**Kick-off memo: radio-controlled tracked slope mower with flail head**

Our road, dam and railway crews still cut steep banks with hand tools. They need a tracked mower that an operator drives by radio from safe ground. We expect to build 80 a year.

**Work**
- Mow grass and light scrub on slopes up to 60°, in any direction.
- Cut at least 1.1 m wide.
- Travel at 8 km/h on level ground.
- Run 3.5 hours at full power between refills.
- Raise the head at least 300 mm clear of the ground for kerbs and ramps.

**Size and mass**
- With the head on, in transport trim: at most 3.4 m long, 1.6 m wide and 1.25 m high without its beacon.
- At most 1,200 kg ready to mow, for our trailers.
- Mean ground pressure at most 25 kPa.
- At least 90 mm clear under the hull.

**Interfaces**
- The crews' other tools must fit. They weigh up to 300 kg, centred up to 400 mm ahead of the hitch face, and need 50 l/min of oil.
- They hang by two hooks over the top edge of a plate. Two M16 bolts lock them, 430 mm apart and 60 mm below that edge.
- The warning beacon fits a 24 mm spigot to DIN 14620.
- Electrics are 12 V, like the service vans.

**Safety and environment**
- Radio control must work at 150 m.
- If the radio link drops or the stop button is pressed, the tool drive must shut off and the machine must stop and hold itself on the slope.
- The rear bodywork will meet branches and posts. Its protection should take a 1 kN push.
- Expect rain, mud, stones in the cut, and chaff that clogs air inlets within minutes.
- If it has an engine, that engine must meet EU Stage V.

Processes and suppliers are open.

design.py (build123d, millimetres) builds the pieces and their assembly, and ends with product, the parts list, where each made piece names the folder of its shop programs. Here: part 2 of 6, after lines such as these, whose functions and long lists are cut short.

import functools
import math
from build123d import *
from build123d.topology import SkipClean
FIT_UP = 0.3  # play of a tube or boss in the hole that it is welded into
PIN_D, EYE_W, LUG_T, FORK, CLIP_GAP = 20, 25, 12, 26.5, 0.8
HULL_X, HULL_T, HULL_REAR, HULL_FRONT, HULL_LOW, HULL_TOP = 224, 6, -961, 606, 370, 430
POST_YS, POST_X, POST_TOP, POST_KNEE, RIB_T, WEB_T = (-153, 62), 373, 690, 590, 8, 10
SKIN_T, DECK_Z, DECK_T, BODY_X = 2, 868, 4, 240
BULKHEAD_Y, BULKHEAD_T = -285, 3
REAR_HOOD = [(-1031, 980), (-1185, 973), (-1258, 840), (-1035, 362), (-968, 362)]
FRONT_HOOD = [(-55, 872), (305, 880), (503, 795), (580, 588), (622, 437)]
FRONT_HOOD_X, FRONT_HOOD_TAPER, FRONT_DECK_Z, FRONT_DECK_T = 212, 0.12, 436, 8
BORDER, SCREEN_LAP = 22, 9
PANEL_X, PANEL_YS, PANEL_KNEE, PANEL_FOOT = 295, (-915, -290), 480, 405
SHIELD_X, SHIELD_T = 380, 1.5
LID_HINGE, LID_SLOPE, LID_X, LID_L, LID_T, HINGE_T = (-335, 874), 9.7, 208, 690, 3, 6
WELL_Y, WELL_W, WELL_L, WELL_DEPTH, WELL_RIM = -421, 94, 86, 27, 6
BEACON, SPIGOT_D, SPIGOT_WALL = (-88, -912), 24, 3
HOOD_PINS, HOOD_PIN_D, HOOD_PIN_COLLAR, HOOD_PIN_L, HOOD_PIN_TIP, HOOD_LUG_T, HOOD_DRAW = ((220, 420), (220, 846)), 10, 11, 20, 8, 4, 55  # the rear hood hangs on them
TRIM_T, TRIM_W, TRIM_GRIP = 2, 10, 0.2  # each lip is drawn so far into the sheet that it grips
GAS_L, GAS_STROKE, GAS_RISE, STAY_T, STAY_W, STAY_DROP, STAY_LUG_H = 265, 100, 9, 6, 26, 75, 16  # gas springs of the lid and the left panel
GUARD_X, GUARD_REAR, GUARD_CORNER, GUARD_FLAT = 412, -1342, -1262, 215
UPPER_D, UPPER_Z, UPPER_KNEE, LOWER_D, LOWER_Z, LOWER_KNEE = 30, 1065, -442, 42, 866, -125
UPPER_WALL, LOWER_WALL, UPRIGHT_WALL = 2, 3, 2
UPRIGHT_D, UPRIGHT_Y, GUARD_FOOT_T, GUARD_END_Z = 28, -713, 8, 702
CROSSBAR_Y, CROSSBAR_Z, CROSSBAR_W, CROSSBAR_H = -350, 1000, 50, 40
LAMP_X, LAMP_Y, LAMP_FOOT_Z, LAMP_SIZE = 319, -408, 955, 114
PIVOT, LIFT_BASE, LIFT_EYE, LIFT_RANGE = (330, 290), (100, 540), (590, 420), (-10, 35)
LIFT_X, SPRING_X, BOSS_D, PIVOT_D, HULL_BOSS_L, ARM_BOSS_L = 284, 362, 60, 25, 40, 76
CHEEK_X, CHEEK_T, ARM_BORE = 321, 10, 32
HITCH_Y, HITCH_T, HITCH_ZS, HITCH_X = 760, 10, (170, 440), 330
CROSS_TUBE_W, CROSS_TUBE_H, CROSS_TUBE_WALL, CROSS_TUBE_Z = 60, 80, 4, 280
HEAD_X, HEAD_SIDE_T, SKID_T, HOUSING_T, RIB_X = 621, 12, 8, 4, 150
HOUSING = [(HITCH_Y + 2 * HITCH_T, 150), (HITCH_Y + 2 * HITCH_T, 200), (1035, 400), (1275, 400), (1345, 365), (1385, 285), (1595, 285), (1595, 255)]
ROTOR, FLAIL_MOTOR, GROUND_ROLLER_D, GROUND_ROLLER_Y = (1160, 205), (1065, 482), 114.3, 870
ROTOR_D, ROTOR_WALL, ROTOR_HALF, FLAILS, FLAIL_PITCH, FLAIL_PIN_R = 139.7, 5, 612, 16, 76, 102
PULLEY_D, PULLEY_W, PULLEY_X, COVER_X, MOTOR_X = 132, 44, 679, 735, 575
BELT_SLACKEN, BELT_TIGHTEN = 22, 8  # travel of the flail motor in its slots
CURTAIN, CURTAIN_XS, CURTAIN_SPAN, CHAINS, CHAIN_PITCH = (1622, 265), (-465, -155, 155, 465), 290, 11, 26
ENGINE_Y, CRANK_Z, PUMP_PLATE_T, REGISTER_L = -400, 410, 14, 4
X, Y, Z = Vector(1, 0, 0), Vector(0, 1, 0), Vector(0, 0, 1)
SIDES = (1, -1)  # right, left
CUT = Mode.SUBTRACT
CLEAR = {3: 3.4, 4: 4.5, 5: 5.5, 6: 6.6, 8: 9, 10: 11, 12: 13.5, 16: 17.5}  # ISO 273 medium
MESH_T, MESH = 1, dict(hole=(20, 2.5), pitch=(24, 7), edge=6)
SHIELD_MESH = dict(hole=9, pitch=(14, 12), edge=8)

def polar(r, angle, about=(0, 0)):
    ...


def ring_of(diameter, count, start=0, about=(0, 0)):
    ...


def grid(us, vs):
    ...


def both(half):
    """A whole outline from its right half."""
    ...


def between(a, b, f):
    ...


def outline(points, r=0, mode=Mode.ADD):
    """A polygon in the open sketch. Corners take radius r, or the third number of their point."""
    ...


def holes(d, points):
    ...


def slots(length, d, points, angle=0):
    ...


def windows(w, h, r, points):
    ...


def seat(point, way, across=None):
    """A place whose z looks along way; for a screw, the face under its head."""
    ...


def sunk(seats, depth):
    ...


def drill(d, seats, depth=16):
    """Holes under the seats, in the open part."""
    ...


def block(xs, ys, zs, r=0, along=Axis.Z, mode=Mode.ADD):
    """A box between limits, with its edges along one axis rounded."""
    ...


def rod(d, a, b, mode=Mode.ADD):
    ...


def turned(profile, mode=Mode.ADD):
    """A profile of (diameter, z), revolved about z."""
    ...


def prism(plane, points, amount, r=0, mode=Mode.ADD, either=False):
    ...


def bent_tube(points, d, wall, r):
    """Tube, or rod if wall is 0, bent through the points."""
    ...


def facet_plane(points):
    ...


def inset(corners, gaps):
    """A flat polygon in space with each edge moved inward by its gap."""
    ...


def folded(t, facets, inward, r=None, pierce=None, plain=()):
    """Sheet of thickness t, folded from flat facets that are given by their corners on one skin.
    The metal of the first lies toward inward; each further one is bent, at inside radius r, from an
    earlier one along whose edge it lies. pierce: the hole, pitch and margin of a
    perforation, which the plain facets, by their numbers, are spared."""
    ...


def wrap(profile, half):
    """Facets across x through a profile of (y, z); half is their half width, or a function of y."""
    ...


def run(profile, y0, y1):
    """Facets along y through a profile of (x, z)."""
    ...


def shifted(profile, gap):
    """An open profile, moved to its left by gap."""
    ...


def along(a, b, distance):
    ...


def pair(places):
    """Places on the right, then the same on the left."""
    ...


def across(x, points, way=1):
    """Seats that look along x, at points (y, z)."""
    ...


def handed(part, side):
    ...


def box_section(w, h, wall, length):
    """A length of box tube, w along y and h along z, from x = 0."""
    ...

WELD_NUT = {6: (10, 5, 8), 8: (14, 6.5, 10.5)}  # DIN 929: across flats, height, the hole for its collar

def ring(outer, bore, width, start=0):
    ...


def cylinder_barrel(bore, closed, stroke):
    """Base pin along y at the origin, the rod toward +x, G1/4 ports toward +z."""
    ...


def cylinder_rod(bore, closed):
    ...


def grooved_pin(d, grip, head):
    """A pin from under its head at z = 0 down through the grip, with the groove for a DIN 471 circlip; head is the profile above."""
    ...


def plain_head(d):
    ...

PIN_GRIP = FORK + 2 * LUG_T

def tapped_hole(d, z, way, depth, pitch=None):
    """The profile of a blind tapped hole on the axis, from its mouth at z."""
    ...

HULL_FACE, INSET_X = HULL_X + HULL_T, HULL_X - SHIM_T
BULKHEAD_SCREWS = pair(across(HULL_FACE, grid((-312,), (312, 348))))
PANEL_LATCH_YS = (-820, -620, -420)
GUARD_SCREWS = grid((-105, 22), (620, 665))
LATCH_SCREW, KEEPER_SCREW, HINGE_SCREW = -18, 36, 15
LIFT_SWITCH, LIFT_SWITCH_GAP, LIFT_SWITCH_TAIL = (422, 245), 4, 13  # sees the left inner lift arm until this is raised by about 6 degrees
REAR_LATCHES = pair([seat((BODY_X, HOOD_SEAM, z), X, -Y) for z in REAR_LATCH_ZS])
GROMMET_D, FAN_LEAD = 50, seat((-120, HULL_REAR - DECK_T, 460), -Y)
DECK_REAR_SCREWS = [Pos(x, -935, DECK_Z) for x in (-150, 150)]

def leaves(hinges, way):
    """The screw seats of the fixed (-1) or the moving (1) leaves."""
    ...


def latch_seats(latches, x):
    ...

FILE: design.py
def make_post_web():
    with BuildPart() as part:
        with BuildSketch(Plane.YZ):
            outline(grid((POST_YS[0] - 8,), (450, POST_TOP)) + grid((POST_YS[1] + RIB_T + 8,), (POST_TOP, 450)), 8)
            holes(10, GUARD_SCREWS)
            windows(140, 100, 30, [((sum(POST_YS) + RIB_T) / 2, 530)])
        extrude(amount=WEB_T / 2, both=True)
    return part.part


def boss(length, bore):
    with BuildPart() as part:
        turned([(bore + 2, 0), (BOSS_D - 2, 0), (BOSS_D, 1), (BOSS_D, length - 1), (BOSS_D - 2, length), (bore + 2, length), (bore, length - 1), (bore, 1)])
    return part.part


def make_hull_boss():
    return boss(HULL_BOSS_L, PIVOT_D)


def make_lift_switch():
    """The hull's outer face is at z = 0; the nose looks outward at the lift arm."""
    nose = LIFT_X - FORK / 2 - LUG_T - LIFT_SWITCH_GAP - HULL_FACE
    with BuildPart() as part:
        turned([(0, -LIFT_SWITCH_TAIL), (12, -LIFT_SWITCH_TAIL), (12, nose - 4), (10.5, nose - 4), (10.5, nose), (0, nose)])
    return part.part


def make_lift_switch_nut():
    with BuildPart() as part:
        prism(Plane.XY, ring_of(19.6, 6), 4)
        rod(12, (0, 0, 0), (0, 0, 4), CUT)
    return part.part


# ---------------------------------------------------------------- front lift
HULL_BOSS_X = 200
ARM_BOSS_X = HULL_BOSS_X + HULL_BOSS_L + 1.5
PIVOT_GRIP = CHEEK_X + CHEEK_T - HULL_BOSS_X
LIFT_CLOSED, LIFT_STROKE, LIFT_LENGTH = 360, 180, math.dist(LIFT_BASE, LIFT_EYE)
LIFT_WAY = Vector(0, *LIFT_EYE) - Vector(0, *LIFT_BASE)
LIFT_AT = pair([seat((LIFT_X, *LIFT_BASE), X.cross(LIFT_WAY), LIFT_WAY)])
LIFT_PINS = pair(across(LIFT_X + PIN_GRIP / 2, [LIFT_BASE, LIFT_EYE]))
PIVOT_PINS = pair(across(CHEEK_X + CHEEK_T, [PIVOT]))
HITCH_BOLTS = grid((-215, 215), (380,))
SPRING_D, SPRING_WIRE, SPRING_COILS, SPRING_FREE, SPRING_GROOVE = 88, 10, 24, 370, 18  # free length between the middles of the hooks' wire


def make_lift_arm():
    """Its ear stays clear of the barrel when the cylinder is drawn right in."""
    (y, z), (ey, ez), back = PIVOT, LIFT_EYE, HITCH_Y - CROSS_TUBE_W - FIT_UP / 2
    low, high = CROSS_TUBE_Z - (CROSS_TUBE_H + FIT_UP) / 2, CROSS_TUBE_Z + (CROSS_TUBE_H + FIT_UP) / 2
    with BuildPart() as part:
        with BuildSketch(Plane.YZ):
            outline([(y - 48, z - 46, 40), (HITCH_Y, low - 25), (HITCH_Y, low), (back, low, 8), (back, high, 8), (HITCH_Y, high), (HITCH_Y, high + 30), (680, high + 40, 40),
                     (ey + 18, ez + 44, 26), (ey - 35, ez + 10, 26), (ey - 20, z + 46, 30), (y - 48, z + 46, 40)])
            holes(BOSS_D + FIT_UP, [PIVOT])
            holes(PIN_D, [LIFT_EYE])
            slots(200, 40, [(530, z - 6)], -2)
        extrude(amount=LUG_T / 2, both=True)
    return part.part


def make_arm_boss():
    return boss(ARM_BOSS_L, ARM_BORE)


def make_lift_cross_tube():
    with BuildPart() as part:
        box_section(CROSS_TUBE_W, CROSS_TUBE_H, CROSS_TUBE_WALL, 2 * HITCH_X - 10)
    return part.part


def hitch_outline(half):
    outline(both([(half, HITCH_ZS[0]), (half, HITCH_ZS[1])]), 15)
    holes(CLEAR[16], HITCH_BOLTS)
    windows(200, 70, 20, [(0, 375)])


def make_hitch_plate():
    with BuildPart() as part:
        with BuildSketch(Plane.XZ):
            hitch_outline(HITCH_X)
        extrude(amount=-HITCH_T)
    return part.part


def make_pivot_pin():
    return grooved_pin(PIVOT_D, PIVOT_GRIP, plain_head(40))


def make_lift_pin():
    """Carries a cylinder's eye, and a spring's hook in the groove of its long head."""
    near, far = (SPRING_X - LIFT_X - PIN_GRIP / 2 + way * (SPRING_WIRE + 1) / 2 for way in (-1, 1))
    return grooved_pin(PIN_D, PIN_GRIP, [(28, 0), (28, near), (SPRING_GROOVE, near), (SPRING_GROOVE, far), (28, far), (28, far + 5), (26, far + 6), (0, far + 6)])


def make_lift_cylinder_barrel():
    return cylinder_barrel(50, LIFT_CLOSED, LIFT_STROKE)


def make_lift_cylinder_rod():
    return cylinder_rod(50, LIFT_CLOSED)


SPRING_HOOK = (SPRING_GROOVE + SPRING_WIRE) / 2 + 0.2  # from a pin's axis to the middle of the wire behind it
SPRING_FITTED = round(LIFT_LENGTH + 2 * SPRING_HOOK, 1)


def make_relief_spring():
    mean = (SPRING_D - SPRING_WIRE) / 2
    with BuildPart() as part:
        add(ring(SPRING_D, SPRING_D - 2 * SPRING_WIRE, SPRING_FITTED - 3 * mean, 1.5 * mean))
        with Locations((0, 0, mean), (0, 0, SPRING_FITTED - mean)):
            Torus(mean, SPRING_WIRE / 2 - 0.1, rotation=(90, 0, 0))
        block((-SPRING_D, SPRING_D), (-SPRING_D, SPRING_D), (0, SPRING_FITTED), mode=Mode.INTERSECT)
    return part.part


# ---------------------------------------------------------------- engine bay: bulkhead, deck, lid, side panels, heat shield
LID_AT = Pos(0, *LID_HINGE) * Rot(-LID_SLOPE, 0, 0)
LID_HINGES = [seat((x, *LID_HINGE), Z, -Y) for x in (-140, 0, 140)]
LID_LEAVES = [at * Rot(0, -LID_SLOPE, 0) for at in LID_HINGES]
PANEL_HINGES = pair([Pos(BODY_X - 1, y, DECK_Z + HINGE_T) for y in (-365, -595, -845)])
PANEL_LATCHES = pair([seat((HULL_FACE, y, HULL_LOW + 1), X, -Z) for y in PANEL_LATCH_YS])
WEDGE_X, WEDGE_T, HATCH_X, LID_LATCH_Y, LID_LATCH_SCREW = 206, 3, 192, -790, -42
STRUT_X, STRUT_T = 208, 5
STRUT_SCREWS = [Pos(side * STRUT_X, -303, DECK_Z + STRUT_T) for side in SIDES]
BULKHEAD_LEADS = [seat((x, BULKHEAD_Y + BULKHEAD_T, 480), Y) for x in (-170, 170)]
SILL = [(-955, DECK_Z), (-1024, 986)]
AIR_CLEANER, FUEL_FILTER = (0, CRANK_Z + 287), (-130, 600)
AIR_CLEANER_SCREWS = [seat((AIR_CLEANER[0] + x, BULKHEAD_Y + BULKHEAD_T, AIR_CLEANER[1]), Y) for x in (-70, 70)]
FUEL_FILTER_SCREWS = [seat((FUEL_FILTER[0] + x, BULKHEAD_Y + BULKHEAD_T, FUEL_FILTER[1]), Y) for x in (-20, 20)]
EXPANSION_AT, EXPANSION_SPAN = Pos(20, -910, DECK_Z), 138
EXPANSION_SCREWS = [EXPANSION_AT * Pos(side * EXPANSION_SPAN / 2, 0, 4) for side in SIDES]
SILENCER, TAILPIPE, WELL_LEAD = (305, 735), (320, 765), (-28, 23)


def under_lid(y):
    slope = math.radians(LID_SLOPE)
    return LID_HINGE[1] - (HINGE_T + LID_T) / math.cos(slope) + (LID_HINGE[0] - y) * math.tan(slope)


LID_LATCHES = pair([seat((WEDGE_X, LID_LATCH_Y, under_lid(LID_LATCH_Y)), X, (0, *polar(1, 90 - LID_SLOPE)))])


def make_front_bulkhead():
    y, top, reach, foot = BULKHEAD_Y + BULKHEAD_T, DECK_Z - DECK_T, -332, 290
    with BuildPart() as part:
        folded(BULKHEAD_T, [[(x, y, z) for x, z in both([(INSET_X, foot), (INSET_X, top)])],
                            *([(x, y, foot), (x, y, top - 30), (x, y - 24, top - 30), (x, y - 24, 620), (x, reach, 420), (x, reach, foot)] for x in (INSET_X, -INSET_X)),  # the air filter draws out past them
                            [(-218, y, top), (218, y, top), (218, reach, top), (-218, reach, top)]], -Y)
        prism(Plane.XZ.offset(-y), both([(185, foot - 40), (185, 420), (125, 440), (125, 524)]), 5, 15, CUT, True)  # it straddles the pumps
        drill(GROMMET_D, BULKHEAD_LEADS, 5)
        drill(CLEAR[8], AIR_CLEANER_SCREWS + FUEL_FILTER_SCREWS, 14)
        drill(WELD_NUT[8][2], BULKHEAD_SCREWS + STRUT_SCREWS, 14)
        drill(15, leaves(LID_HINGES, -1), 14)  # room for the deck's weld nuts
    return part.part


def make_deck():
    with BuildPart() as part:
        folded(DECK_T, wrap([(BULKHEAD_Y - 5, DECK_Z), *SILL], BODY_X - 2), -Z)
        prism(Plane.XY.offset(DECK_Z), both([(LID_X + 3, LID_HINGE[0] + 2), (LID_X + 3, -388), (HATCH_X, -388), (HATCH_X, -885)]), 6, 5, CUT, True)
        drill(CLEAR[8], DECK_REAR_SCREWS + STRUT_SCREWS, 12)
        drill(WELD_NUT[6][2], leaves(LID_HINGES + PANEL_HINGES, -1) + EXPANSION_SCREWS, 12)
        drill(16, [Pos(*BEACON, DECK_Z)], 6)
    return part.part


def make_wedge_wall():
    rear = along(*SILL, 129)
    with BuildPart() as part:
        with BuildSketch(Plane.YZ):
            outline([(-400, DECK_Z), (-400, under_lid(-400)), (-1012, under_lid(-1012)), rear, along(*SILL, 9), (SILL[0][0] + 9, DECK_Z)])
            holes(WELD_NUT[6][2], [(at.position.Y, at.position.Z) for at in latch_seats(LID_LATCHES[:1], LID_LATCH_SCREW)])
        extrude(amount=WEDGE_T / 2, both=True)
    return part.part


def make_beacon_spigot():
    """24 mm spigot to DIN 14620."""
    return ring(SPIGOT_D, SPIGOT_D - 2 * SPIGOT_WALL, 150)


HAND_SLOT, HAND_SLOT_SIZE, BEACON_SLOT, BEACON_SLOT_SIZE = (63, -606), (114, 30), (BEACON[0], -585), (70, 52)
LID_WINDOWS = [both([(184, -36), (184, -235), (52, -358)]), [(184, -268), (184, -620), (68, -470), (68, -378)]]


def make_lid():
    """About its hinge line."""
    with BuildPart() as part:
        with BuildSketch(Plane.XY.offset(-HINGE_T)):
            outline(both([(LID_X, -4), (LID_X, -LID_L)]), 8)
            for window in (*LID_WINDOWS, [(-x, y) for x, y in LID_WINDOWS[1]]):
                outline(window, 10, CUT)
            windows(WELL_W + FIT_UP, WELL_L + FIT_UP, 1, [(0, WELL_Y)])
            slots(*BEACON_SLOT_SIZE, [BEACON_SLOT])
            slots(*HAND_SLOT_SIZE, [HAND_SLOT])
            holes(WELD_NUT[6][2], [(at.position.X, -HINGE_SCREW) for at in LID_HINGES])
        extrude(amount=-LID_T)
    return part.part


def make_lid_edge_trim():
    """A channel over the lid's rear edge, which lies along x."""
    with BuildPart() as part:
        block((10 - LID_X, LID_X - 10), (-TRIM_T, TRIM_W - TRIM_T), (-LID_T - TRIM_T, TRIM_T), 1.5, Axis.X)
        block((-LID_X, LID_X), (0, TRIM_W), (TRIM_GRIP - LID_T, -TRIM_GRIP), mode=CUT)
    return part.part


def slot_trim(length, width):
    """The same channel round a slot in the lid."""
    lap = 2 * (TRIM_W - TRIM_T)
    with BuildPart() as part:
        with BuildSketch(Plane.XY.offset(TRIM_T)):
            SlotOverall(length + lap, width + lap)
            SlotOverall(length - 2 * TRIM_T, width - 2 * TRIM_T, mode=CUT)
        extrude(amount=-LID_T - 2 * TRIM_T)
        fillet(part.edges().group_by(Axis.Z)[-1], 1.5)
        with BuildSketch(Plane.XY.offset(-TRIM_GRIP)):
            SlotOverall(length + 2 * lap, width + 2 * lap)
            SlotOverall(length, width, mode=CUT)
        extrude(amount=2 * TRIM_GRIP - LID_T, mode=CUT)
    return part.part


def screen(corners, inward, lap=SCREEN_LAP):
    """A flat screen behind a window with these corners."""
    with BuildPart() as part:
        folded(MESH_T, [inset(corners, [-lap] * len(corners))], inward, pierce=MESH)
    return part.part


def make_lid_screen():
    corners = LID_WINDOWS[0]
    return screen([(*p, -HINGE_T - LID_T) for p in corners[-1:] + corners[:-1]], -Z, 7)


def make_lid_side_screen():
    return screen([(*p, MESH_T / 2) for p in LID_WINDOWS[1]], -Z, 7)


def make_stop_well():
    x, y, h = WELL_W / 2, WELL_L / 2, WELL_DEPTH + WELL_RIM
    with BuildPart() as part:
        folded(SKIN_T, [[(*p, 0) for p in both([(x, -y), (x, y)])], *([(s * x, -y + 5, 0), (s * x, y - 5, 0), (s * x, y - 5, h), (s * x, -y + 5, h)] for s in SIDES),
                        *([(-x + 5, s * y, 0), (x - 5, s * y, 0), (x - 5, s * y, h), (-x + 5, s * y, h)] for s in SIDES)], Z)
        drill(22.3, [Pos(0, 0, SKIN_T)], 4)
        drill(20, [Pos(*WELL_LEAD, SKIN_T)], 4)  # lamp conduit
    return part.part


SHIELD = [(272, DECK_Z + SHIELD_T), (334, DECK_Z + SHIELD_T), (SHIELD_X, 808), (SHIELD_X, 625), (PANEL_X + SHIELD_T, 540), (PANEL_X + SHIELD_T, 512)]
SHIELD_YS, SHIELD_SWEEP = (PANEL_YS[0] - 1, -325), 1.25
SHIELD_SCREWS = [at for y in (-880, -360) for at in (Pos(282, y, SHIELD[0][1]), seat((SHIELD[-1][0], y, 522), X))]


def side_panel(side):
    (y0, y1), inner = PANEL_YS, BODY_X + 3
    wall = lambda y, top: [(PANEL_X, y, PANEL_KNEE + 10), (PANEL_X, y, top), (inner, y, top), (inner, y, PANEL_KNEE - 50)]
    face, chamfer_facet, lip = run([(PANEL_X, DECK_Z), (PANEL_X, PANEL_KNEE), (HULL_FACE, PANEL_FOOT), (HULL_FACE, HULL_LOW + 2)], y0, y1)
    top = run([(PANEL_X, DECK_Z), (BODY_X, DECK_Z)], y0, y1)[0]
    with BuildPart() as part:
        folded(SKIN_T, [face, wall(y1, DECK_Z - 8), wall(y0, 640 if side > 0 else DECK_Z - 8), top, chamfer_facet, lip], -X)
        drill(CLEAR[6], leaves(PANEL_HINGES[:3], 1) + latch_seats(PANEL_LATCHES[:3], LATCH_SCREW) + SHIELD_SCREWS * (side > 0), 9)
        with BuildSketch(Plane.YZ.offset(PANEL_X)):
            if side > 0:
                with Locations((y0, SILENCER[1])):
                    RectangleRounded(930, 150, 25)  # it swings up past the silencer
            else:
                with Locations(*grid((-780, -600, -420), range(600, 801, 25))):
                    SlotOverall(140, 10)  # cooling air leaves here
        extrude(amount=-SKIN_T, mode=CUT)
    return handed(part, side)


def make_side_panel_right():
    return side_panel(1)


def make_side_panel_left():
    return side_panel(-1)


def shield_nose_y(x):
    return SHIELD_YS[1] - max(x - SHIELD[-1][0], 0) * SHIELD_SWEEP


def make_heat_shield():
    facets = [[(a[0], SHIELD_YS[0], a[1]), (a[0], shield_nose_y(a[0]), a[1]), (b[0], shield_nose_y(b[0]), b[1]), (b[0], SHIELD_YS[0], b[1])] for a, b in zip(SHIELD, SHIELD[1:])]
    facets[0].insert(2, (SHIELD[-1][0], SHIELD_YS[1], SHIELD[0][1]))
    facets[-1] = run(SHIELD[-2:], SHIELD_YS[0], SHIELD_YS[1] - 10)[0]
    with BuildPart() as part:
        folded(SHIELD_T, facets, -Z, 2, SHIELD_MESH, plain=(0, 4))
        with Locations(*sunk(SHIELD_SCREWS, 1)), SkipClean():
            Cylinder(CLEAR[6] / 2, 4, mode=CUT)
    return part.part


def make_shield_nose():
    corners = [SHIELD[3], SHIELD[2], (SHIELD[1][0], DECK_Z), (PANEL_X + 3, DECK_Z), (PANEL_X + 3, SHIELD[4][1] + 2)]
    with BuildPart() as part:
        folded(SHIELD_T, [[(x, shield_nose_y(x), z) for x, z in corners]], Y, pierce=SHIELD_MESH)
    return part.part


def make_shield_end():
    with BuildPart() as part:
        with BuildSketch(Plane.XZ):
            outline([(250, DECK_Z), (SHIELD[1][0], DECK_Z), *SHIELD[2:5], (250, SHIELD[4][1])], 4)
            holes(86, [(TAILPIPE[0] - 6, TAILPIPE[1])])
        extrude(amount=SHIELD_T)
    return part.part


# Seats of the ball studs, each with x toward the foot of its bracket: the tube's, which is the upper one, then the rod's.
STAY_Z, PANEL_STAY_Y = DECK_Z - DECK_T - STAY_DROP, -507
LID_STAY = [LID_AT * seat((-HATCH_X, -215, -HINGE_T - LID_T - STAY_LUG_H), X, Z), seat((-HATCH_X, -405, STAY_Z), X, Z)]
PANEL_STAY = [seat((-210, PANEL_STAY_Y, STAY_Z), Y, Z), seat((SKIN_T + STAY_LUG_H - PANEL_X, PANEL_STAY_Y, 616), Y, -X)]
STAYS = [LID_STAY, PANEL_STAY]
GAS_AT = [seat(a.position, Plane(a).z_dir, b.position - a.position) for a, b in STAYS]
GAS_SHUT = [(b.position - a.position).length for a, b in STAYS]


def stay_tab(height):
    with BuildPart() as part:
        with BuildSketch():
            outline([(height, -STAY_W / 2), (height, STAY_W / 2), (-11, STAY_W / 2, 10), (-11, -STAY_W / 2, 10)])
            holes(6, [(0, 0)])
        extrude(amount=-STAY_T)
    return part.part


def make_stay_bracket():
    return stay_tab(STAY_DROP)


def make_stay_lug():
    return stay_tab(STAY_LUG_H)


def ball_stud():
    with BuildPart() as part:
        prism(Plane.XY, ring_of(9.2, 6), 3)
        rod(6, (0, 0, -10), (0, 0, 0))
        rod(4.3, (0, 0, 0), (0, 0, GAS_RISE))
        with Locations((0, 0, GAS_RISE)):
            Sphere(4)
    return part.part


def ball_socket(way):
    rod(13, (0, 0, GAS_RISE - 2.4), (0, 0, GAS_RISE + 5.6))
    rod(8, (way * 5, 0, GAS_RISE), (way * 16, 0, GAS_RISE))
    with Locations((0, 0, GAS_RISE)):
        Sphere(4.1, mode=CUT)


def make_gas_spring_tube():
    """Its ball stud at the origin, its rod toward +x."""
    with BuildPart() as part:
        rod(15, (16, 0, GAS_RISE), (GAS_STROKE + 46, 0, GAS_RISE))
        rod(12, (30, 0, GAS_RISE), (GAS_STROKE + 36, 0, GAS_RISE), CUT)
        rod(6.1, (30, 0, GAS_RISE), (GAS_L, 0, GAS_RISE), CUT)
        ball_socket(1)
    return part.part


def make_gas_spring_rod():
    piston = GAS_STROKE + 30 - GAS_L
    with BuildPart() as part:
        rod(6, (piston, 0, GAS_RISE), (-16, 0, GAS_RISE))
        rod(11.9, (piston, 0, GAS_RISE), (piston + 6, 0, GAS_RISE))
        ball_socket(-1)
    return part.part


def stay_opening(studs, hinge_line):
    """The angle at which a cover has drawn its gas spring right out."""
    axis = Plane(studs[0]).z_dir
    a, b = ((at.position - Vector(hinge_line)).cross(axis).length for at in studs)
    spread = lambda length: math.degrees(math.acos((a * a + b * b - length * length) / (2 * a * b)))
    return round(spread(GAS_L) - spread((studs[1].position - studs[0].position).length), 1)


def make_hinge_fixed_leaf():
    """The pin lies along y; the leaf seats HINGE_T below it."""
    with BuildPart() as part:
        block((-24, -6.5), (-22, 22), (-HINGE_T, 0), 4)
        for end in SIDES:
            block((-10, 0), (end * 9, end * 20), (-HINGE_T, 0))
            rod(2 * HINGE_T - 0.4, (0, end * 9, 0), (0, end * 20, 0))
        rod(5, (0, -9, 0), (0, 9, 0))
        drill(CLEAR[6], [Pos(-HINGE_SCREW, 0, 0)], 8)
    return part.part


def make_hinge_moving_leaf():
    with BuildPart() as part:
        block((6.5, 24), (-22, 22), (-HINGE_T, 0), 4)
        block((2, 10), (-8.8, 8.8), (-HINGE_T + 1, 0))
        rod(2 * HINGE_T - 0.4, (0, -8.8, 0), (0, 8.8, 0))
        rod(5.1, (0, -9, 0), (0, 9, 0), CUT)
        drill(CLEAR[6], [Pos(HINGE_SCREW, 0, 0)], 8)
    return part.part


def make_draw_latch():
    """Across the seam at x = 0; its rubber strap lies in the keeper's fork."""
    with BuildPart() as part:
        block((-27, -2), (-11, 11), (0, 5), 3)
        block((-10, -2), (-11, 11), (0, 18), 3, Axis.Y)
        prism(Plane.XZ, [(-6, 8), (27, 8), (27, 20), (-6, 17)], 5, either=True)
        prism(Plane.XZ, [(26, 10), (44, 12), (68, 28), (64, 33), (42, 24), (26, 22)], 11, 2, either=True)
        drill(CLEAR[6], [Pos(LATCH_SCREW, 0, 5)], 6)
    return part.part


def make_latch_keeper():
    with BuildPart() as part:
        block((16, 45), (-11, 11), (0, 5), 3)
        block((19, 26), (-11, 11), (0, 20))
        block((18, 27), (-5.2, 5.2), (7.5, 21), mode=CUT)
        drill(CLEAR[6], [Pos(KEEPER_SCREW, 0, 5)], 6)
    return part.part


def make_lid_latch():
    """A rubber horn whose nose lies over the lid's edge; x = 0 is the lid's underside."""
    with BuildPart() as part:
        block((-52, -24), (-12, 12), (0, 5), 3)
        block((-34, -24), (-12, 12), (0, 22), 4, Axis.Y)
        prism(Plane.XZ, [(-30, 8), (LID_T, 4), (LID_T, -6), (12, -5), (24, 6), (44, 4), (30, 18), (8, 22), (-30, 20)], 9, either=True)
        drill(CLEAR[6], [Pos(LID_LATCH_SCREW, 0, 5)], 6)
    return part.part


# ---------------------------------------------------------------- rear hood
REAR_WINDOW = [along(*REAR_HOOD[:2], BORDER), *REAR_HOOD[1:3], along(*REAR_HOOD[2:4], 272)]
REAR_SIDE_WINDOW = [(-1022, 575), (-1022, 935), (-1040, 955), (-1170, 950), (-1230, 840), (-1125, 615)]
WINDOW_DIP, STEP_T = 30, 4
STEP_SCREWS = [seat((x, -1000, REAR_HOOD[-1][1] - STEP_T), -Z) for x in (-170, 0, 170)]


def dipped(profile, half):
    """Facets through the profile; the last one ends in a shallow trapezoid."""
    facets, tip = wrap(profile, half), along(*profile[:-3:-1], -WINDOW_DIP)
    facets[-1][3:3] = [(facets[-1][2][0] * 0.4, *tip), (facets[-1][2][0] * -0.4, *tip)]
    return facets


def brow(profile, width, half):
    """The window's top border: welded in after the hood is folded."""
    with BuildPart() as part:
        folded(SKIN_T, wrap([profile[0], along(*profile[:2], width)], half), -Z)
    return part.part


def open_window(profile, half):
    for facet in dipped(profile, half):
        gaps = [-4, 0, -4 * (len(facet) == 4)] + [0] * (len(facet) - 3)
        add(Solid.extrude(Face(Wire.make_polygon([p - facet_plane(facet).z_dir * 6 for p in inset(facet, gaps)])), facet_plane(facet).z_dir * 12), mode=CUT)


def hood_screen(profile, half, gap):
    """Lies inside the hood's window and laps its border."""
    inner = shifted([along(*profile[:2], -SCREEN_LAP), *profile[1:-1], along(*profile[:-3:-1], -SCREEN_LAP)], gap)
    with BuildPart() as part:
        folded(MESH_T, dipped(inner, half), -Z, 2, MESH)
    return part.part


def make_rear_hood():
    with BuildPart() as part:
        folded(SKIN_T, wrap(REAR_HOOD, BODY_X - SKIN_T), -Z, 3)
        open_window([REAR_HOOD[0], *REAR_WINDOW[1:]], BODY_X - BORDER)
        drill(CLEAR[6], STEP_SCREWS, 8)
    return part.part


def make_rear_hood_brow():
    return brow(REAR_HOOD, BORDER, BODY_X - BORDER)


def make_rear_hood_screen():
    return hood_screen(REAR_WINDOW, BODY_X - BORDER + SCREEN_LAP, SKIN_T)


def make_rear_hood_side():
    with BuildPart() as part:
        with BuildSketch(Plane.YZ):
            outline([REAR_HOOD[0], *((*p, 5) for p in REAR_HOOD[1:-1]), REAR_HOOD[-1], (REAR_HOOD[-1][0], DECK_Z + 4)])
            outline(REAR_SIDE_WINDOW, 8, CUT)
            holes(CLEAR[6], [(at.position.Y, at.position.Z) for at in latch_seats(REAR_LATCHES[:2], KEEPER_SCREW)])
        extrude(amount=SKIN_T / 2, both=True)
    return part.part


def make_hood_pin():
    """Its foot is welded into the rear bulkhead; the latches draw a lug of the hood against its collar."""
    tip = HOOD_PIN_COLLAR + HOOD_PIN_L
    with BuildPart() as part:
        turned([(0, -DECK_T), (HOOD_PIN_D - 1, -DECK_T), (HOOD_PIN_D, 0.5 - DECK_T), (HOOD_PIN_D, 0), (16, 0), (16, HOOD_PIN_COLLAR), (HOOD_PIN_D, HOOD_PIN_COLLAR), (HOOD_PIN_D, tip - HOOD_PIN_TIP), (4, tip), (0, tip)])
    return part.part


def make_hood_lug():
    foot = BODY_X - SKIN_T - HOOD_PINS[0][0]
    with BuildPart() as part:
        with BuildSketch():
            outline([(foot, -14), (foot, 14), (-14, 14, 10), (-14, -14, 10)])
            holes(HOOD_PIN_D + 1, [(0, 0)])
        extrude(amount=HOOD_LUG_T)
    return part.part


def make_rear_side_screen():
    return screen([(MESH_T / 2, *p) for p in REAR_SIDE_WINDOW], -X, 7)


def make_rear_step():
    with BuildPart() as part:
        with BuildSketch():
            outline(both([(228, -978), (228, -1080)]), 5)
            holes(CLEAR[6], [(at.position.X, at.position.Y) for at in STEP_SCREWS])
        extrude(amount=-STEP_T)
    return part.part


# ---------------------------------------------------------------- front hood
FRONT_BROW = 30
FRONT_WINDOW = [along(*FRONT_HOOD[:2], FRONT_BROW), *FRONT_HOOD[1:3], along(*FRONT_HOOD[2:4], 172)]
FRONT_SIDE_WINDOW = [(276, 855), (-28, 848), (-28, 714), (209, 722), (523, 597), (470, 778)]
NOSE_H, NOSE_GAP, HOOD_HINGE_X, HOOD_LATCH_AT, HOOD_LATCH_LEAN = 105, 2, 112, 30, 20  # the hood tips forward on the nose, which is fixed
NOSE_TOP = along(*FRONT_HOOD[:-3:-1], NOSE_H)
ARCH = [(240, FRONT_DECK_Z), (278, 520), (296, 582), (268, 645), (185, 677), (97, 669), (FRONT_HOOD[0][0], 632)]
TAPER = math.degrees(math.atan(FRONT_HOOD_TAPER))
HOOD_TABS, HOOD_TAB_W = ((262, 322), (552, 592)), 30
NOSE_VENTS = [(40 + 14 * k + 7 * (row % 2), 95 + 12 * row) for row in range(4) for k in range(6)]


def hood_x(y):
    return FRONT_HOOD_X - FRONT_HOOD_TAPER * y


def on_hood_side(p, out=0):
    return Vector(hood_x(p[0]), *p) + Vector(*polar(out, TAPER))


NOSE_UP = (Vector(0, *FRONT_HOOD[3]) - Vector(0, *FRONT_HOOD[4])).normalized()
NOSE_OUT, SEAM = NOSE_UP.cross(X), (ARCH[2], NOSE_TOP)
HOOD_HINGES = [seat(Vector(side * HOOD_HINGE_X, *NOSE_TOP) + NOSE_OUT * HINGE_T, NOSE_OUT, NOSE_UP) for side in SIDES]
HOOD_LATCHES = pair([seat(on_hood_side(along(*SEAM, HOOD_LATCH_AT), SKIN_T), polar(1, TAPER), on_hood_side(polar(1, 90 - HOOD_LATCH_LEAN)) - on_hood_side((0, 0)))])
HOOD_GUIDES = pair([Plane(on_hood_side(between(*SEAM, 0.5), -2), x_dir=polar(1, TAPER), z_dir=Vector(polar(1, TAPER)).cross(on_hood_side(SEAM[1]) - on_hood_side(SEAM[0]))).location * Pos(0, 0, -15)])
HOOD_SCREWS = pair([Pos(on_hood_side((sum(tab) / 2, FRONT_DECK_Z + SKIN_T), 18)) for tab in HOOD_TABS])


def make_front_hood():
    with BuildPart() as part:
        folded(SKIN_T, wrap([*FRONT_HOOD[:-1], along(NOSE_TOP, FRONT_HOOD[3], NOSE_GAP / 2)], hood_x), -Z, 3)
        open_window([FRONT_HOOD[0], *FRONT_WINDOW[1:]], lambda y: hood_x(y) - BORDER)
        drill(CLEAR[6], leaves(HOOD_HINGES, 1), 10)
    return part.part


def make_nose_plate():
    with BuildPart() as part:
        folded(SKIN_T, wrap([along(NOSE_TOP, FRONT_HOOD[4], NOSE_GAP / 2), FRONT_HOOD[4]], hood_x), -Y)
        drill(8, [seat((side * x, *along(*FRONT_HOOD[3:], s)), NOSE_OUT) for side in SIDES for x, s in NOSE_VENTS], 4)
        drill(CLEAR[6], leaves(HOOD_HINGES, -1), 10)
    return part.part


def make_front_hood_brow():
    return brow(FRONT_HOOD, FRONT_BROW, lambda y: hood_x(y) - BORDER)


def make_front_hood_screen():
    return hood_screen(FRONT_WINDOW, lambda y: hood_x(y) - BORDER + SCREEN_LAP, -SKIN_T)


def stretched(points):
    """Places (y, z) as they lie along the hood's tapering side."""
    return [(y * math.hypot(1, FRONT_HOOD_TAPER), z) for y, z in points]


def make_front_hood_side():
    keeper = (HOOD_LATCHES[0] * Pos(KEEPER_SCREW, 0, -SKIN_T)).position
    with BuildPart() as part:
        with BuildSketch(Plane.YZ):
            outline(stretched([*FRONT_HOOD[:-1], NOSE_TOP, *ARCH[2:]]))
            outline(stretched(FRONT_SIDE_WINDOW), 8, CUT)
            holes(CLEAR[6], stretched([(keeper.Y, keeper.Z)]))
        extrude(amount=SKIN_T / 2, both=True)
    return part.part


def nose_side(side):
    corners = [NOSE_TOP, (FRONT_HOOD[-1][0], FRONT_DECK_Z), *ARCH[:3]]
    tabs = [[on_hood_side((y, FRONT_DECK_Z), out) for y, out in ((a, 0), (b, 0), (b, HOOD_TAB_W), (a, HOOD_TAB_W))] for a, b in HOOD_TABS]
    wall = Plane(on_hood_side((0, 0)), x_dir=polar(1, 90 + TAPER), z_dir=polar(1, TAPER))
    with BuildPart() as part:
        folded(SKIN_T, [[on_hood_side(p) for p in corners], *tabs], X)
        drill(CLEAR[6], latch_seats(HOOD_LATCHES[:1], LATCH_SCREW), 9)
        drill(8, [seat(on_hood_side((340 + 14 * k + 7 * row, 540 - 12 * row), SKIN_T), wall.z_dir) for row in range(5) for k in range(4 + row)], 4)
        for y0, y1 in ((0, HOOD_TABS[0][0]), (HOOD_TABS[0][1], HOOD_TABS[1][0]), (HOOD_TABS[1][1], HULL_FRONT + 50)):  # bend reliefs
            prism(wall, [tuple(wall.to_local_coords(on_hood_side(p)))[:2] for p in grid((y0,), (0, FRONT_DECK_Z + 6)) + grid((y1,), (FRONT_DECK_Z + 6, 0))], SKIN_T, mode=CUT)
        drill(CLEAR[8], HOOD_SCREWS[:2], 4)
    return handed(part, side)


def make_nose_side_right():
    return nose_side(1)


def make_nose_side_left():
    return nose_side(-1)


def make_front_side_screen():
    return screen([(MESH_T / 2, *p) for p in stretched(FRONT_SIDE_WINDOW)], -X, 7)


def make_front_hood_back():
    y, z = FRONT_HOOD[0]
    with BuildPart() as part:
        with BuildSketch(Plane.XZ):
            outline(both([(hood_x(y + SKIN_T), 815), (hood_x(y + SKIN_T), z - SKIN_T)]))
        extrude(amount=-SKIN_T)
    return part.part


# ---------------------------------------------------------------- tube guard
GUARD_FOOT_X = POST_X + WEB_T
HOOP_REAR = [(GUARD_FLAT, GUARD_REAR), (GUARD_X, GUARD_CORNER)]
UPPER_FOOT = (GUARD_FOOT_X - UPPER_D / 2, 45, 822)
UPPER_PATH = both([(*UPPER_FOOT[:2], GUARD_END_Z), UPPER_FOOT, (GUARD_X, UPPER_KNEE, UPPER_Z), *((*p, UPPER_Z) for p in HOOP_REAR[::-1])])
LOWER_PATH = both([(GUARD_X, LOWER_KNEE, GUARD_END_Z), (GUARD_X, LOWER_KNEE, LOWER_Z), *((*p, LOWER_Z) for p in HOOP_REAR[::-1])])
CROSSBAR_MITRE = math.degrees(math.atan2(GUARD_X - UPPER_FOOT[0], UPPER_FOOT[1] - UPPER_KNEE))
CAP_T, CROSSBAR_SPARE = 4, 10
CROSSBAR_X = GUARD_X - (CROSSBAR_Y - UPPER_KNEE) * math.tan(math.radians(CROSSBAR_MITRE)) - (UPPER_D / 2 + CAP_T) / math.cos(math.radians(CROSSBAR_MITRE))
LAMP_SCREWS = [Pos(side * LAMP_X, LAMP_Y, LAMP_FOOT_Z + 3) for side in SIDES]


def make_upper_hoop():
    with BuildPart() as part:
        bent_tube(UPPER_PATH, UPPER_D, UPPER_WALL, 2 * UPPER_D)
    return part.part


def make_lower_hoop():
    with BuildPart() as part:
        bent_tube(LOWER_PATH, LOWER_D, LOWER_WALL, 2 * LOWER_D)
    return part.part


def make_upright():
    """Along x, from the lower rail's axis to the upper one's."""
    height = UPPER_Z - LOWER_Z
    with BuildPart() as part:
        rod(UPRIGHT_D, (0, 0, 0), (height, 0, 0))
        rod(UPRIGHT_D - 2 * UPRIGHT_WALL, (0, 0, 0), (height, 0, 0), CUT)
        for x, d in ((0, LOWER_D), (height, UPPER_D)):
            rod(d + FIT_UP, (x, 0, -d), (x, 0, d), CUT)
    return part.part

def make_crossbar():
    with BuildPart() as part:
        box_section(CROSSBAR_W, CROSSBAR_H, SKIN_T, 2 * (CROSSBAR_X + CROSSBAR_SPARE))
        for x, way in ((CROSSBAR_SPARE, -1), (2 * CROSSBAR_X + CROSSBAR_SPARE, 1)):
            split(bisect_by=Plane((x, 0, 0), z_dir=(way, math.tan(math.radians(CROSSBAR_MITRE)), 0)), keep=Keep.BOTTOM)
    return part.part


def make_crossbar_cap():
    with BuildPart() as part:
        with BuildSketch(Plane.YZ):
            outline([(-34, -28), (34, -28), (34, 24), (-34, 44)], 6)
            holes(6, [(0, -10)])
        extrude(amount=CAP_T / 2, both=True)
    return part.part


def make_guard_foot():
    with BuildPart() as part:
        with BuildSketch(Plane.YZ):
            outline([(LOWER_KNEE - 28, 598), (UPPER_FOOT[1] + 28, 598), (UPPER_FOOT[1] + 28, 772), (LOWER_KNEE - 28, 772)], 15)
            holes(CLEAR[10], GUARD_SCREWS)
        extrude(amount=GUARD_FOOT_T / 2, both=True)
    return part.part


def make_guard_strut():
    y = CROSSBAR_Y + CROSSBAR_W / 2
    with BuildPart() as part:
        folded(STRUT_T, wrap([(y, CROSSBAR_Z + 10), (y, DECK_Z), (y + 40, DECK_Z)], 20), Y)
        drill(CLEAR[8], [Pos(0, STRUT_SCREWS[0].position.Y, DECK_Z + STRUT_T)], 6)
    return part.part


def make_lamp_bracket():
    y = CROSSBAR_Y - CROSSBAR_W / 2
    with BuildPart() as part:
        folded(STRUT_T, wrap([(y, CROSSBAR_Z + 10), (y, LAMP_FOOT_Z - STRUT_T), (LAMP_Y - 20, LAMP_FOOT_Z - STRUT_T)], 22), -Y)
        drill(CLEAR[8], [Pos(0, LAMP_Y, LAMP_FOOT_Z)], 6)
    return part.part


LAMP_RISE = 24 + LAMP_SIZE / 2


def make_work_lamp():
    """On its stirrup at the origin; it shines toward -y."""
    half = LAMP_SIZE / 2
    with BuildPart() as part:
        block((-half, half), (-20, 4), (LAMP_RISE - half, LAMP_RISE + half), 12, Axis.Y)
        block((-half + 7, half - 7), (-20, -14), (LAMP_RISE - half + 7, LAMP_RISE + half - 7), 8, Axis.Y, CUT)
        for x in range(-42, 43, 12):  # cooling fins
            block((x - 1.5, x + 1.5), (4, 24), (LAMP_RISE - half + 10, LAMP_RISE + half - 10))
        block((-28, 28), (-13, 13), (0, 25))
        block((-25, 25), (-13, 13), (3, 24), mode=CUT)
        rod(12, (-33, 0, 17), (-26, 0, 17))
        rod(12, (26, 0, 17), (33, 0, 17))
        drill(CLEAR[8], [Pos(0, 0, 3)], 4)
    return part.part


def make_lamp_lens():
    half = LAMP_SIZE / 2 - 7
    with BuildPart() as part:
        block((-half, half), (-17, -14), (LAMP_RISE - half, LAMP_RISE + half), 8, Axis.Y)
        for x, z in [(0, 0), *ring_of(66, 8)]:
            rod(20, (x, -17, LAMP_RISE + z), (x, -19, LAMP_RISE + z))
    return part.part


# ---------------------------------------------------------------- flail head
HEAD_FACE = HEAD_X + HEAD_SIDE_T
GROUND_ROLLER = (GROUND_ROLLER_Y, GROUND_ROLLER_D / 2)
ROTOR_BOLTS = [(ROTOR[0] + u, ROTOR[1] + v) for u, v in grid((-46, 46), (-46, 46))]
ROLLER_BOLTS = [(GROUND_ROLLER[0] + u, GROUND_ROLLER[1]) for u in (-49.5, 49.5)]
BRACKET_BOLTS, SKID_BOLTS, COVER_BOLTS = grid((825,), (145, 195)), grid((1040, 1290, 1410), (78,)), [(1112, 341), (1076, 165)]
MOTOR_BOLTS = [(FLAIL_MOTOR[0] + u, FLAIL_MOTOR[1]) for u in (-53.2, 53.2)]  # SAE A flange
MOTOR_TRAVEL, MOTOR_SLOT = BELT_SLACKEN + BELT_TIGHTEN, (FLAIL_MOTOR[0], FLAIL_MOTOR[1] + (BELT_TIGHTEN - BELT_SLACKEN) / 2)
COVER = [(1030, 566), (1102, 566), (1152, 512), (1262, 250), (1262, 150), (1222, 112), (1090, 112), (1050, 150), (977, 440), (977, 512)]
SKID, RUNNER_T, RUNNER_W = [(950, 45), (985, 10), (1400, 10), (1520, 75)], 6, 50
REAR_SLOPE = Vector(0, *HOUSING[2]) - Vector(0, *HOUSING[1])
BUMP_PLATES, BUMP_HOLES = pair([seat((510, *along(*HOUSING[1:3], 55)), X.cross(REAR_SLOPE))]), grid((-18, 18), (-20, 20))
BUMP_SCREWS = [at * Pos(*p, 8) for at in BUMP_PLATES for p in BUMP_HOLES]
CURTAIN_SEATS = [seat((x + side * CURTAIN_SPAN / 2, HOUSING[-1][0], CURTAIN[1]), Y) for x in CURTAIN_XS for side in SIDES]
DISC_T, DISC_XS, ROLLER_HALF, ROLLER_WALL = 10, (490, ROTOR_HALF - 13), 600, 3.6
ROTOR_AT = Pos(0, *ROTOR)
FLAIL_AT = [ROTOR_AT * Rot(180 * k + 720 / FLAILS * (k // 2) + 30, 0, 0) * Pos((k - (FLAILS - 1) / 2) * FLAIL_PITCH, 0, FLAIL_PIN_R) for k in range(FLAILS)]  # two spirals of one turn: in balance
BLADE_T, BLADE_SHANK, BLADE_L, BLADE_W, FLAIL_LUG_T, FLAIL_GAP, FLAIL_BUSH_D = 5, 38, 48, 50, 8, 12, 17
BLADE_EYE = seat((-BLADE_SHANK * math.sqrt(0.5), 0, BLADE_SHANK * math.sqrt(0.5)), (1, 0, -1), (1, 0, 1))
BEVEL, BEVEL_LAND = 30, 1
KEY_W, KEY_H, KEY_L, KEY_DEPTH, HUB_KEY_W, HUB_KEY_DEPTH, SHAFT_D = 8, 7, 32, 4, 8.04, 3.3, 30  # DIN 6885 A
STUB_D, STUB_SHOULDER, KEY_Z = 40, HEAD_FACE + 1.5 - ROTOR_HALF, PULLEY_X + PULLEY_W / 2 - ROTOR_HALF
ROLLER_STUB_D, ROLLER_SHOULDER, SPACER_D = 30, HEAD_FACE + HEAD_SIDE_T + 1.5 - ROLLER_HALF, 14
ROTOR_FLOAT, ROLLER_FLOAT = 4, 2  # these shoulders stand back from their bearings, which the grub screws then fix without preload
ROTOR_SLOT, SIDE_FOOT, FILLER_TOP, WEIGHT_X = 50, 45, 160, 596
WEIGHT_AT = [at * Pos(math.copysign(WEIGHT_X, at.position.X) - at.position.X, 0, -FLAIL_PIN_R) * Rot(turn, 0, 0) for at in (FLAIL_AT[0], FLAIL_AT[-1]) for turn in (90, -90)]
PULLEY_AT = [seat((PULLEY_X, *centre), X, Z) for centre in (ROTOR, FLAIL_MOTOR)]


def make_flail_housing():
    with BuildPart() as part:
        folded(HOUSING_T, wrap(HOUSING, HEAD_X), Y)
        drill(CLEAR[8], BUMP_SCREWS + CURTAIN_SEATS, 14)
    return part.part


def head_side(ear):
    rear, front = HOUSING[0][0] - 6, CURTAIN[0] + 14
    top = [(965, 364), (965, 520, 20), (1025, 578, 20), (1107, 578, 20), (1163, 517, 20), (1207, 412, 20)] if ear else [(1030, 412, 20)]
    with BuildPart() as part:
        with BuildSketch(Plane.YZ):
            outline([(rear, 115, 15), (rear, 212, 15), *top, (1280, 412, 20), (1353, 377, 20), (1394, 297, 10), (front, 297, 8), (front, 235, 20), (1480, SIDE_FOOT, 30), (975, SIDE_FOOT, 15), (935, 115, 15)])
            slots(400, ROTOR_SLOT, [(ROTOR[0], ROTOR[1] - 175)], 90)  # the rotor goes in from below
            holes(12, ROTOR_BOLTS + BRACKET_BOLTS + SKID_BOLTS)
            if ear:
                slots(94 + MOTOR_TRAVEL, 94, [MOTOR_SLOT], 90)
                slots(140, 40, [FLAIL_MOTOR])  # a socket reaches the motor's nuts
                holes(8, COVER_BOLTS)
        extrude(amount=HEAD_SIDE_T / 2, both=True)
    return part.part


def make_head_side_right():
    return head_side(True)


def make_head_side_left():
    return head_side(False)


def make_head_plate():
    with BuildPart() as part:
        with BuildSketch(Plane.XZ):
            hitch_outline(250)
        extrude(amount=-HITCH_T)
    return part.part


def make_hook_rib():
    """Ties the head plate to the housing, and hangs over the hitch plate."""
    back, top = HOUSING[0][0], HITCH_ZS[1]
    with BuildPart() as part:
        with BuildSketch(Plane.YZ):
            outline([HOUSING[1], along(*HOUSING[1:3], 305), (1020, 410, 8), (back + 25, top + 30, 40), (HITCH_Y - 18, top + 30, 15), (HITCH_Y - 18, top - 22, 4), (HITCH_Y - 6, top - 22), (HITCH_Y - 0.5, top - 12), (HITCH_Y - 0.5, top), (back, top)])
            outline([(back + 35, 280), (back + 185, 392), (back + 35, 425)], 15, CUT)
        extrude(amount=LUG_T / 2, both=True)
    return part.part


def make_housing_strap():
    with BuildPart() as part:
        folded(5, wrap([(1048, HOUSING[2][1]), *HOUSING[3:5], along(*HOUSING[5:3:-1], 9)], 37.5), Z, 2 * HOUSING_T)
    return part.part


def make_bump_plate():
    with BuildPart() as part:
        with BuildSketch():
            RectangleRounded(68, 72, 10)
            holes(CLEAR[8], BUMP_HOLES)
        extrude(amount=8)
    return part.part


def make_motor_bracket():
    (y, z), low, high, half = FLAIL_MOTOR, HOUSING[2][1], 556, 86
    with BuildPart() as part:
        folded(6, [[(MOTOR_X, y - half, low), (MOTOR_X, y + half, low), (MOTOR_X, y + half, high), (MOTOR_X, y - half, high)],
                   *([(MOTOR_X, y + s * half, low), (MOTOR_X, y + s * half, high), (HEAD_X, y + s * half, high - 25), (HEAD_X, y + s * half, low)] for s in SIDES)], X, 8)
        with BuildSketch(Plane.YZ.offset(MOTOR_X)):
            with Locations(MOTOR_SLOT):
                SlotOverall(83 + MOTOR_TRAVEL, 83, rotation=90)
            with Locations(*((bolt_y, MOTOR_SLOT[1]) for bolt_y, _ in MOTOR_BOLTS)):
                SlotOverall(CLEAR[10] + MOTOR_TRAVEL, CLEAR[10], rotation=90)  # the motor is raised to tighten the belt
        extrude(amount=6, mode=CUT)
    return part.part


def make_skid_plate():
    with BuildPart() as part:
        with BuildSketch(Plane.YZ):
            a, b, c, d = shifted(SKID, RUNNER_T)
            outline([along(a, b, 12), (*b, 12), (*c, 12), along(d, c, 25), (1450, 104, 15), (990, 104, 15)])
            holes(CLEAR[12], SKID_BOLTS)
        extrude(amount=SKID_T / 2, both=True)
    return part.part


def make_slot_filler():
    """Goes in with the skid, and shuts the rotor's slot in a side wall up to the bearing's flange."""
    half = ROTOR_SLOT / 2 - 0.5
    with BuildPart() as part:
        with BuildSketch(Plane.YZ):
            outline([(-half, SIDE_FOOT), (half, SIDE_FOOT), (half, FILLER_TOP, 5), (-half, FILLER_TOP, 5)])
        extrude(amount=HEAD_SIDE_T / 2, both=True)
    return part.part


def make_skid_runner():
    with BuildPart() as part:
        folded(RUNNER_T, wrap(SKID, RUNNER_W / 2), Z, 8)
    return part.part


def make_roller_bracket():
    y, z = GROUND_ROLLER
    with BuildPart() as part:
        with BuildSketch(Plane.YZ):
            outline([(y - 72, z - 34), (y + 70, z - 34), (y + 70, z + 36), (y - 18, 240), (y - 72, 240)], 15)
            holes(40, [GROUND_ROLLER])
            holes(12, ROLLER_BOLTS)
            holes(CLEAR[12], [(u, v + rise) for u, v in BRACKET_BOLTS for rise in (0, 25)])  # two heights of cut
        extrude(amount=HEAD_SIDE_T / 2, both=True)
    return part.part


def make_belt_cover():
    with BuildPart() as part:
        with BuildSketch(Plane.YZ):
            outline(COVER, 2 * SKIN_T)
            holes(CLEAR[8], COVER_BOLTS)
        extrude(amount=SKIN_T)
    return part.part


def cover_rim(first, last, inward):
    ends = [along(between(COVER[k - 1], COVER[k], 0.5), COVER[toward], FIT_UP / 4) for k, toward in ((first, first), (last % len(COVER), (last - 1) % len(COVER)))]
    with BuildPart() as part:
        folded(SKIN_T, wrap([ends[0], *(COVER[k % len(COVER)] for k in range(first, last)), ends[1]], (COVER_X - HEAD_FACE) / 2), inward)
    return part.part


def make_cover_front_rim():
    return cover_rim(1, 6, -Z)


def make_cover_rear_rim():
    return cover_rim(6, 11, Z)


def make_cover_spacer():
    return ring(SPACER_D, SPACER_D - 2 * SKIN_T, COVER_X - HEAD_FACE)


def make_rotor_tube():
    return ring(ROTOR_D, ROTOR_D - 2 * ROTOR_WALL, 2 * ROTOR_HALF, -ROTOR_HALF)


def make_rotor_disc():
    return ring(ROTOR_D - 2 * ROTOR_WALL - FIT_UP, STUB_D + FIT_UP, DISC_T)


def keyway(middle):
    with BuildSketch(Plane.YZ.offset(SHAFT_D / 2 - KEY_DEPTH)) as slot:
        with Locations((0, middle)):
            SlotOverall(KEY_L, KEY_W, rotation=90)
    extrude(slot.sketch, KEY_W, mode=CUT)


ROTOR_JOURNAL, PULLEY_SEAT, RELIEF_W, RELIEF_DEPTH = 34.98, SHAFT_D - 0.02, 2, 0.3


def ground_seat(d, shoulder):
    """The start of a seat, with the grinding wheel's relief at its shoulder."""
    return [(d - RELIEF_DEPTH * 2, shoulder), (d - RELIEF_DEPTH * 2, shoulder + RELIEF_W), (d, shoulder + RELIEF_W)]


def rotor_stub(shoulder, end):
    """z runs outward from the rotor tube's end."""
    start = DISC_XS[0] - 8 - ROTOR_HALF
    turned([(0, start), (STUB_D - 2, start), (STUB_D, start + 1), (STUB_D, shoulder), *ground_seat(ROTOR_JOURNAL, shoulder), *end])


def make_drive_stub():
    seat_z, tip = PULLEY_X - ROTOR_HALF, PULLEY_X + PULLEY_W - 0.5 - ROTOR_HALF
    with BuildPart() as part:
        rotor_stub(STUB_SHOULDER, [(ROTOR_JOURNAL, seat_z - 0.5), (34, seat_z), *ground_seat(PULLEY_SEAT, seat_z), (PULLEY_SEAT, tip - 1), (SHAFT_D - 2, tip), *tapped_hole(10, tip, -1, 20)])
        keyway(KEY_Z)
    return part.part


def make_plain_stub():
    tip = PULLEY_X - ROTOR_HALF
    with BuildPart() as part:
        rotor_stub(STUB_SHOULDER - ROTOR_FLOAT, [(ROTOR_JOURNAL, tip - 1), (33, tip), (0, tip)])
    return part.part


def make_flail_lug():
    with BuildPart() as part:
        with BuildSketch(Plane.YZ):
            outline([(-28, -FLAIL_PIN_R + 50), (28, -FLAIL_PIN_R + 50), (17, 18, 14), (-17, 18, 14)])
            holes(ROTOR_D + 0.2, [(0, -FLAIL_PIN_R)])
            holes(12.5, [(0, 0)])
        extrude(amount=FLAIL_LUG_T / 2, both=True)
    return part.part


def make_balance_weight():
    """Two at each end of the rotor, welded on where the balancing machine asks for them to reach ISO 21940 G 6.3; drawn opposite each other"""
    top = ROTOR_D / 2 + 12
    with BuildPart() as part:
        with BuildSketch(Plane.YZ):
            outline([(-30, 50), (30, 50), (30, top, 8), (-30, top, 8)])
            holes(ROTOR_D + 0.2, [(0, 0)])
        extrude(amount=FLAIL_LUG_T / 2, both=True)
    return part.part


def make_flail_blade():
    """Half a Y-flail; its cutting wing lies on z = 0."""
    half, heel = BLADE_W / 2, (BLADE_EYE * Pos(0, 0, -19)).position
    with BuildPart() as part:
        folded(BLADE_T, [[(0, -half, 0), (BLADE_L, -half, 0), (BLADE_L, half, 0), (0, half, 0)], [(0, -16, 0), (0, 16, 0), heel + Y * 16, heel - Y * 16]], Z, 13)
        drill(FLAIL_BUSH_D + 0.5, [BLADE_EYE * Rot(0, -90, 0)], 6)
        for s in SIDES:
            prism(Plane.YZ, [(s * half, BEVEL_LAND), (s * half, BLADE_T), (s * (half - (BLADE_T - BEVEL_LAND) / math.tan(math.radians(BEVEL))), BLADE_T)], BLADE_L, mode=CUT)
    return part.part


def make_roller_tube():
    return ring(GROUND_ROLLER_D, GROUND_ROLLER_D - 2 * ROLLER_WALL, 2 * ROLLER_HALF, -ROLLER_HALF)


def make_roller_disc():
    return ring(GROUND_ROLLER_D - 2 * ROLLER_WALL - FIT_UP, ROLLER_STUB_D + FIT_UP, DISC_T)


def make_roller_stub():
    shoulder, tip = ROLLER_SHOULDER - ROLLER_FLOAT, ROLLER_SHOULDER + 36
    with BuildPart() as part:
        turned([(0, -20), (ROLLER_STUB_D - 2, -20), (ROLLER_STUB_D, -19), (ROLLER_STUB_D, shoulder), (24.98, shoulder), (24.98, tip - 1), (23, tip), (0, tip)])
    return part.part
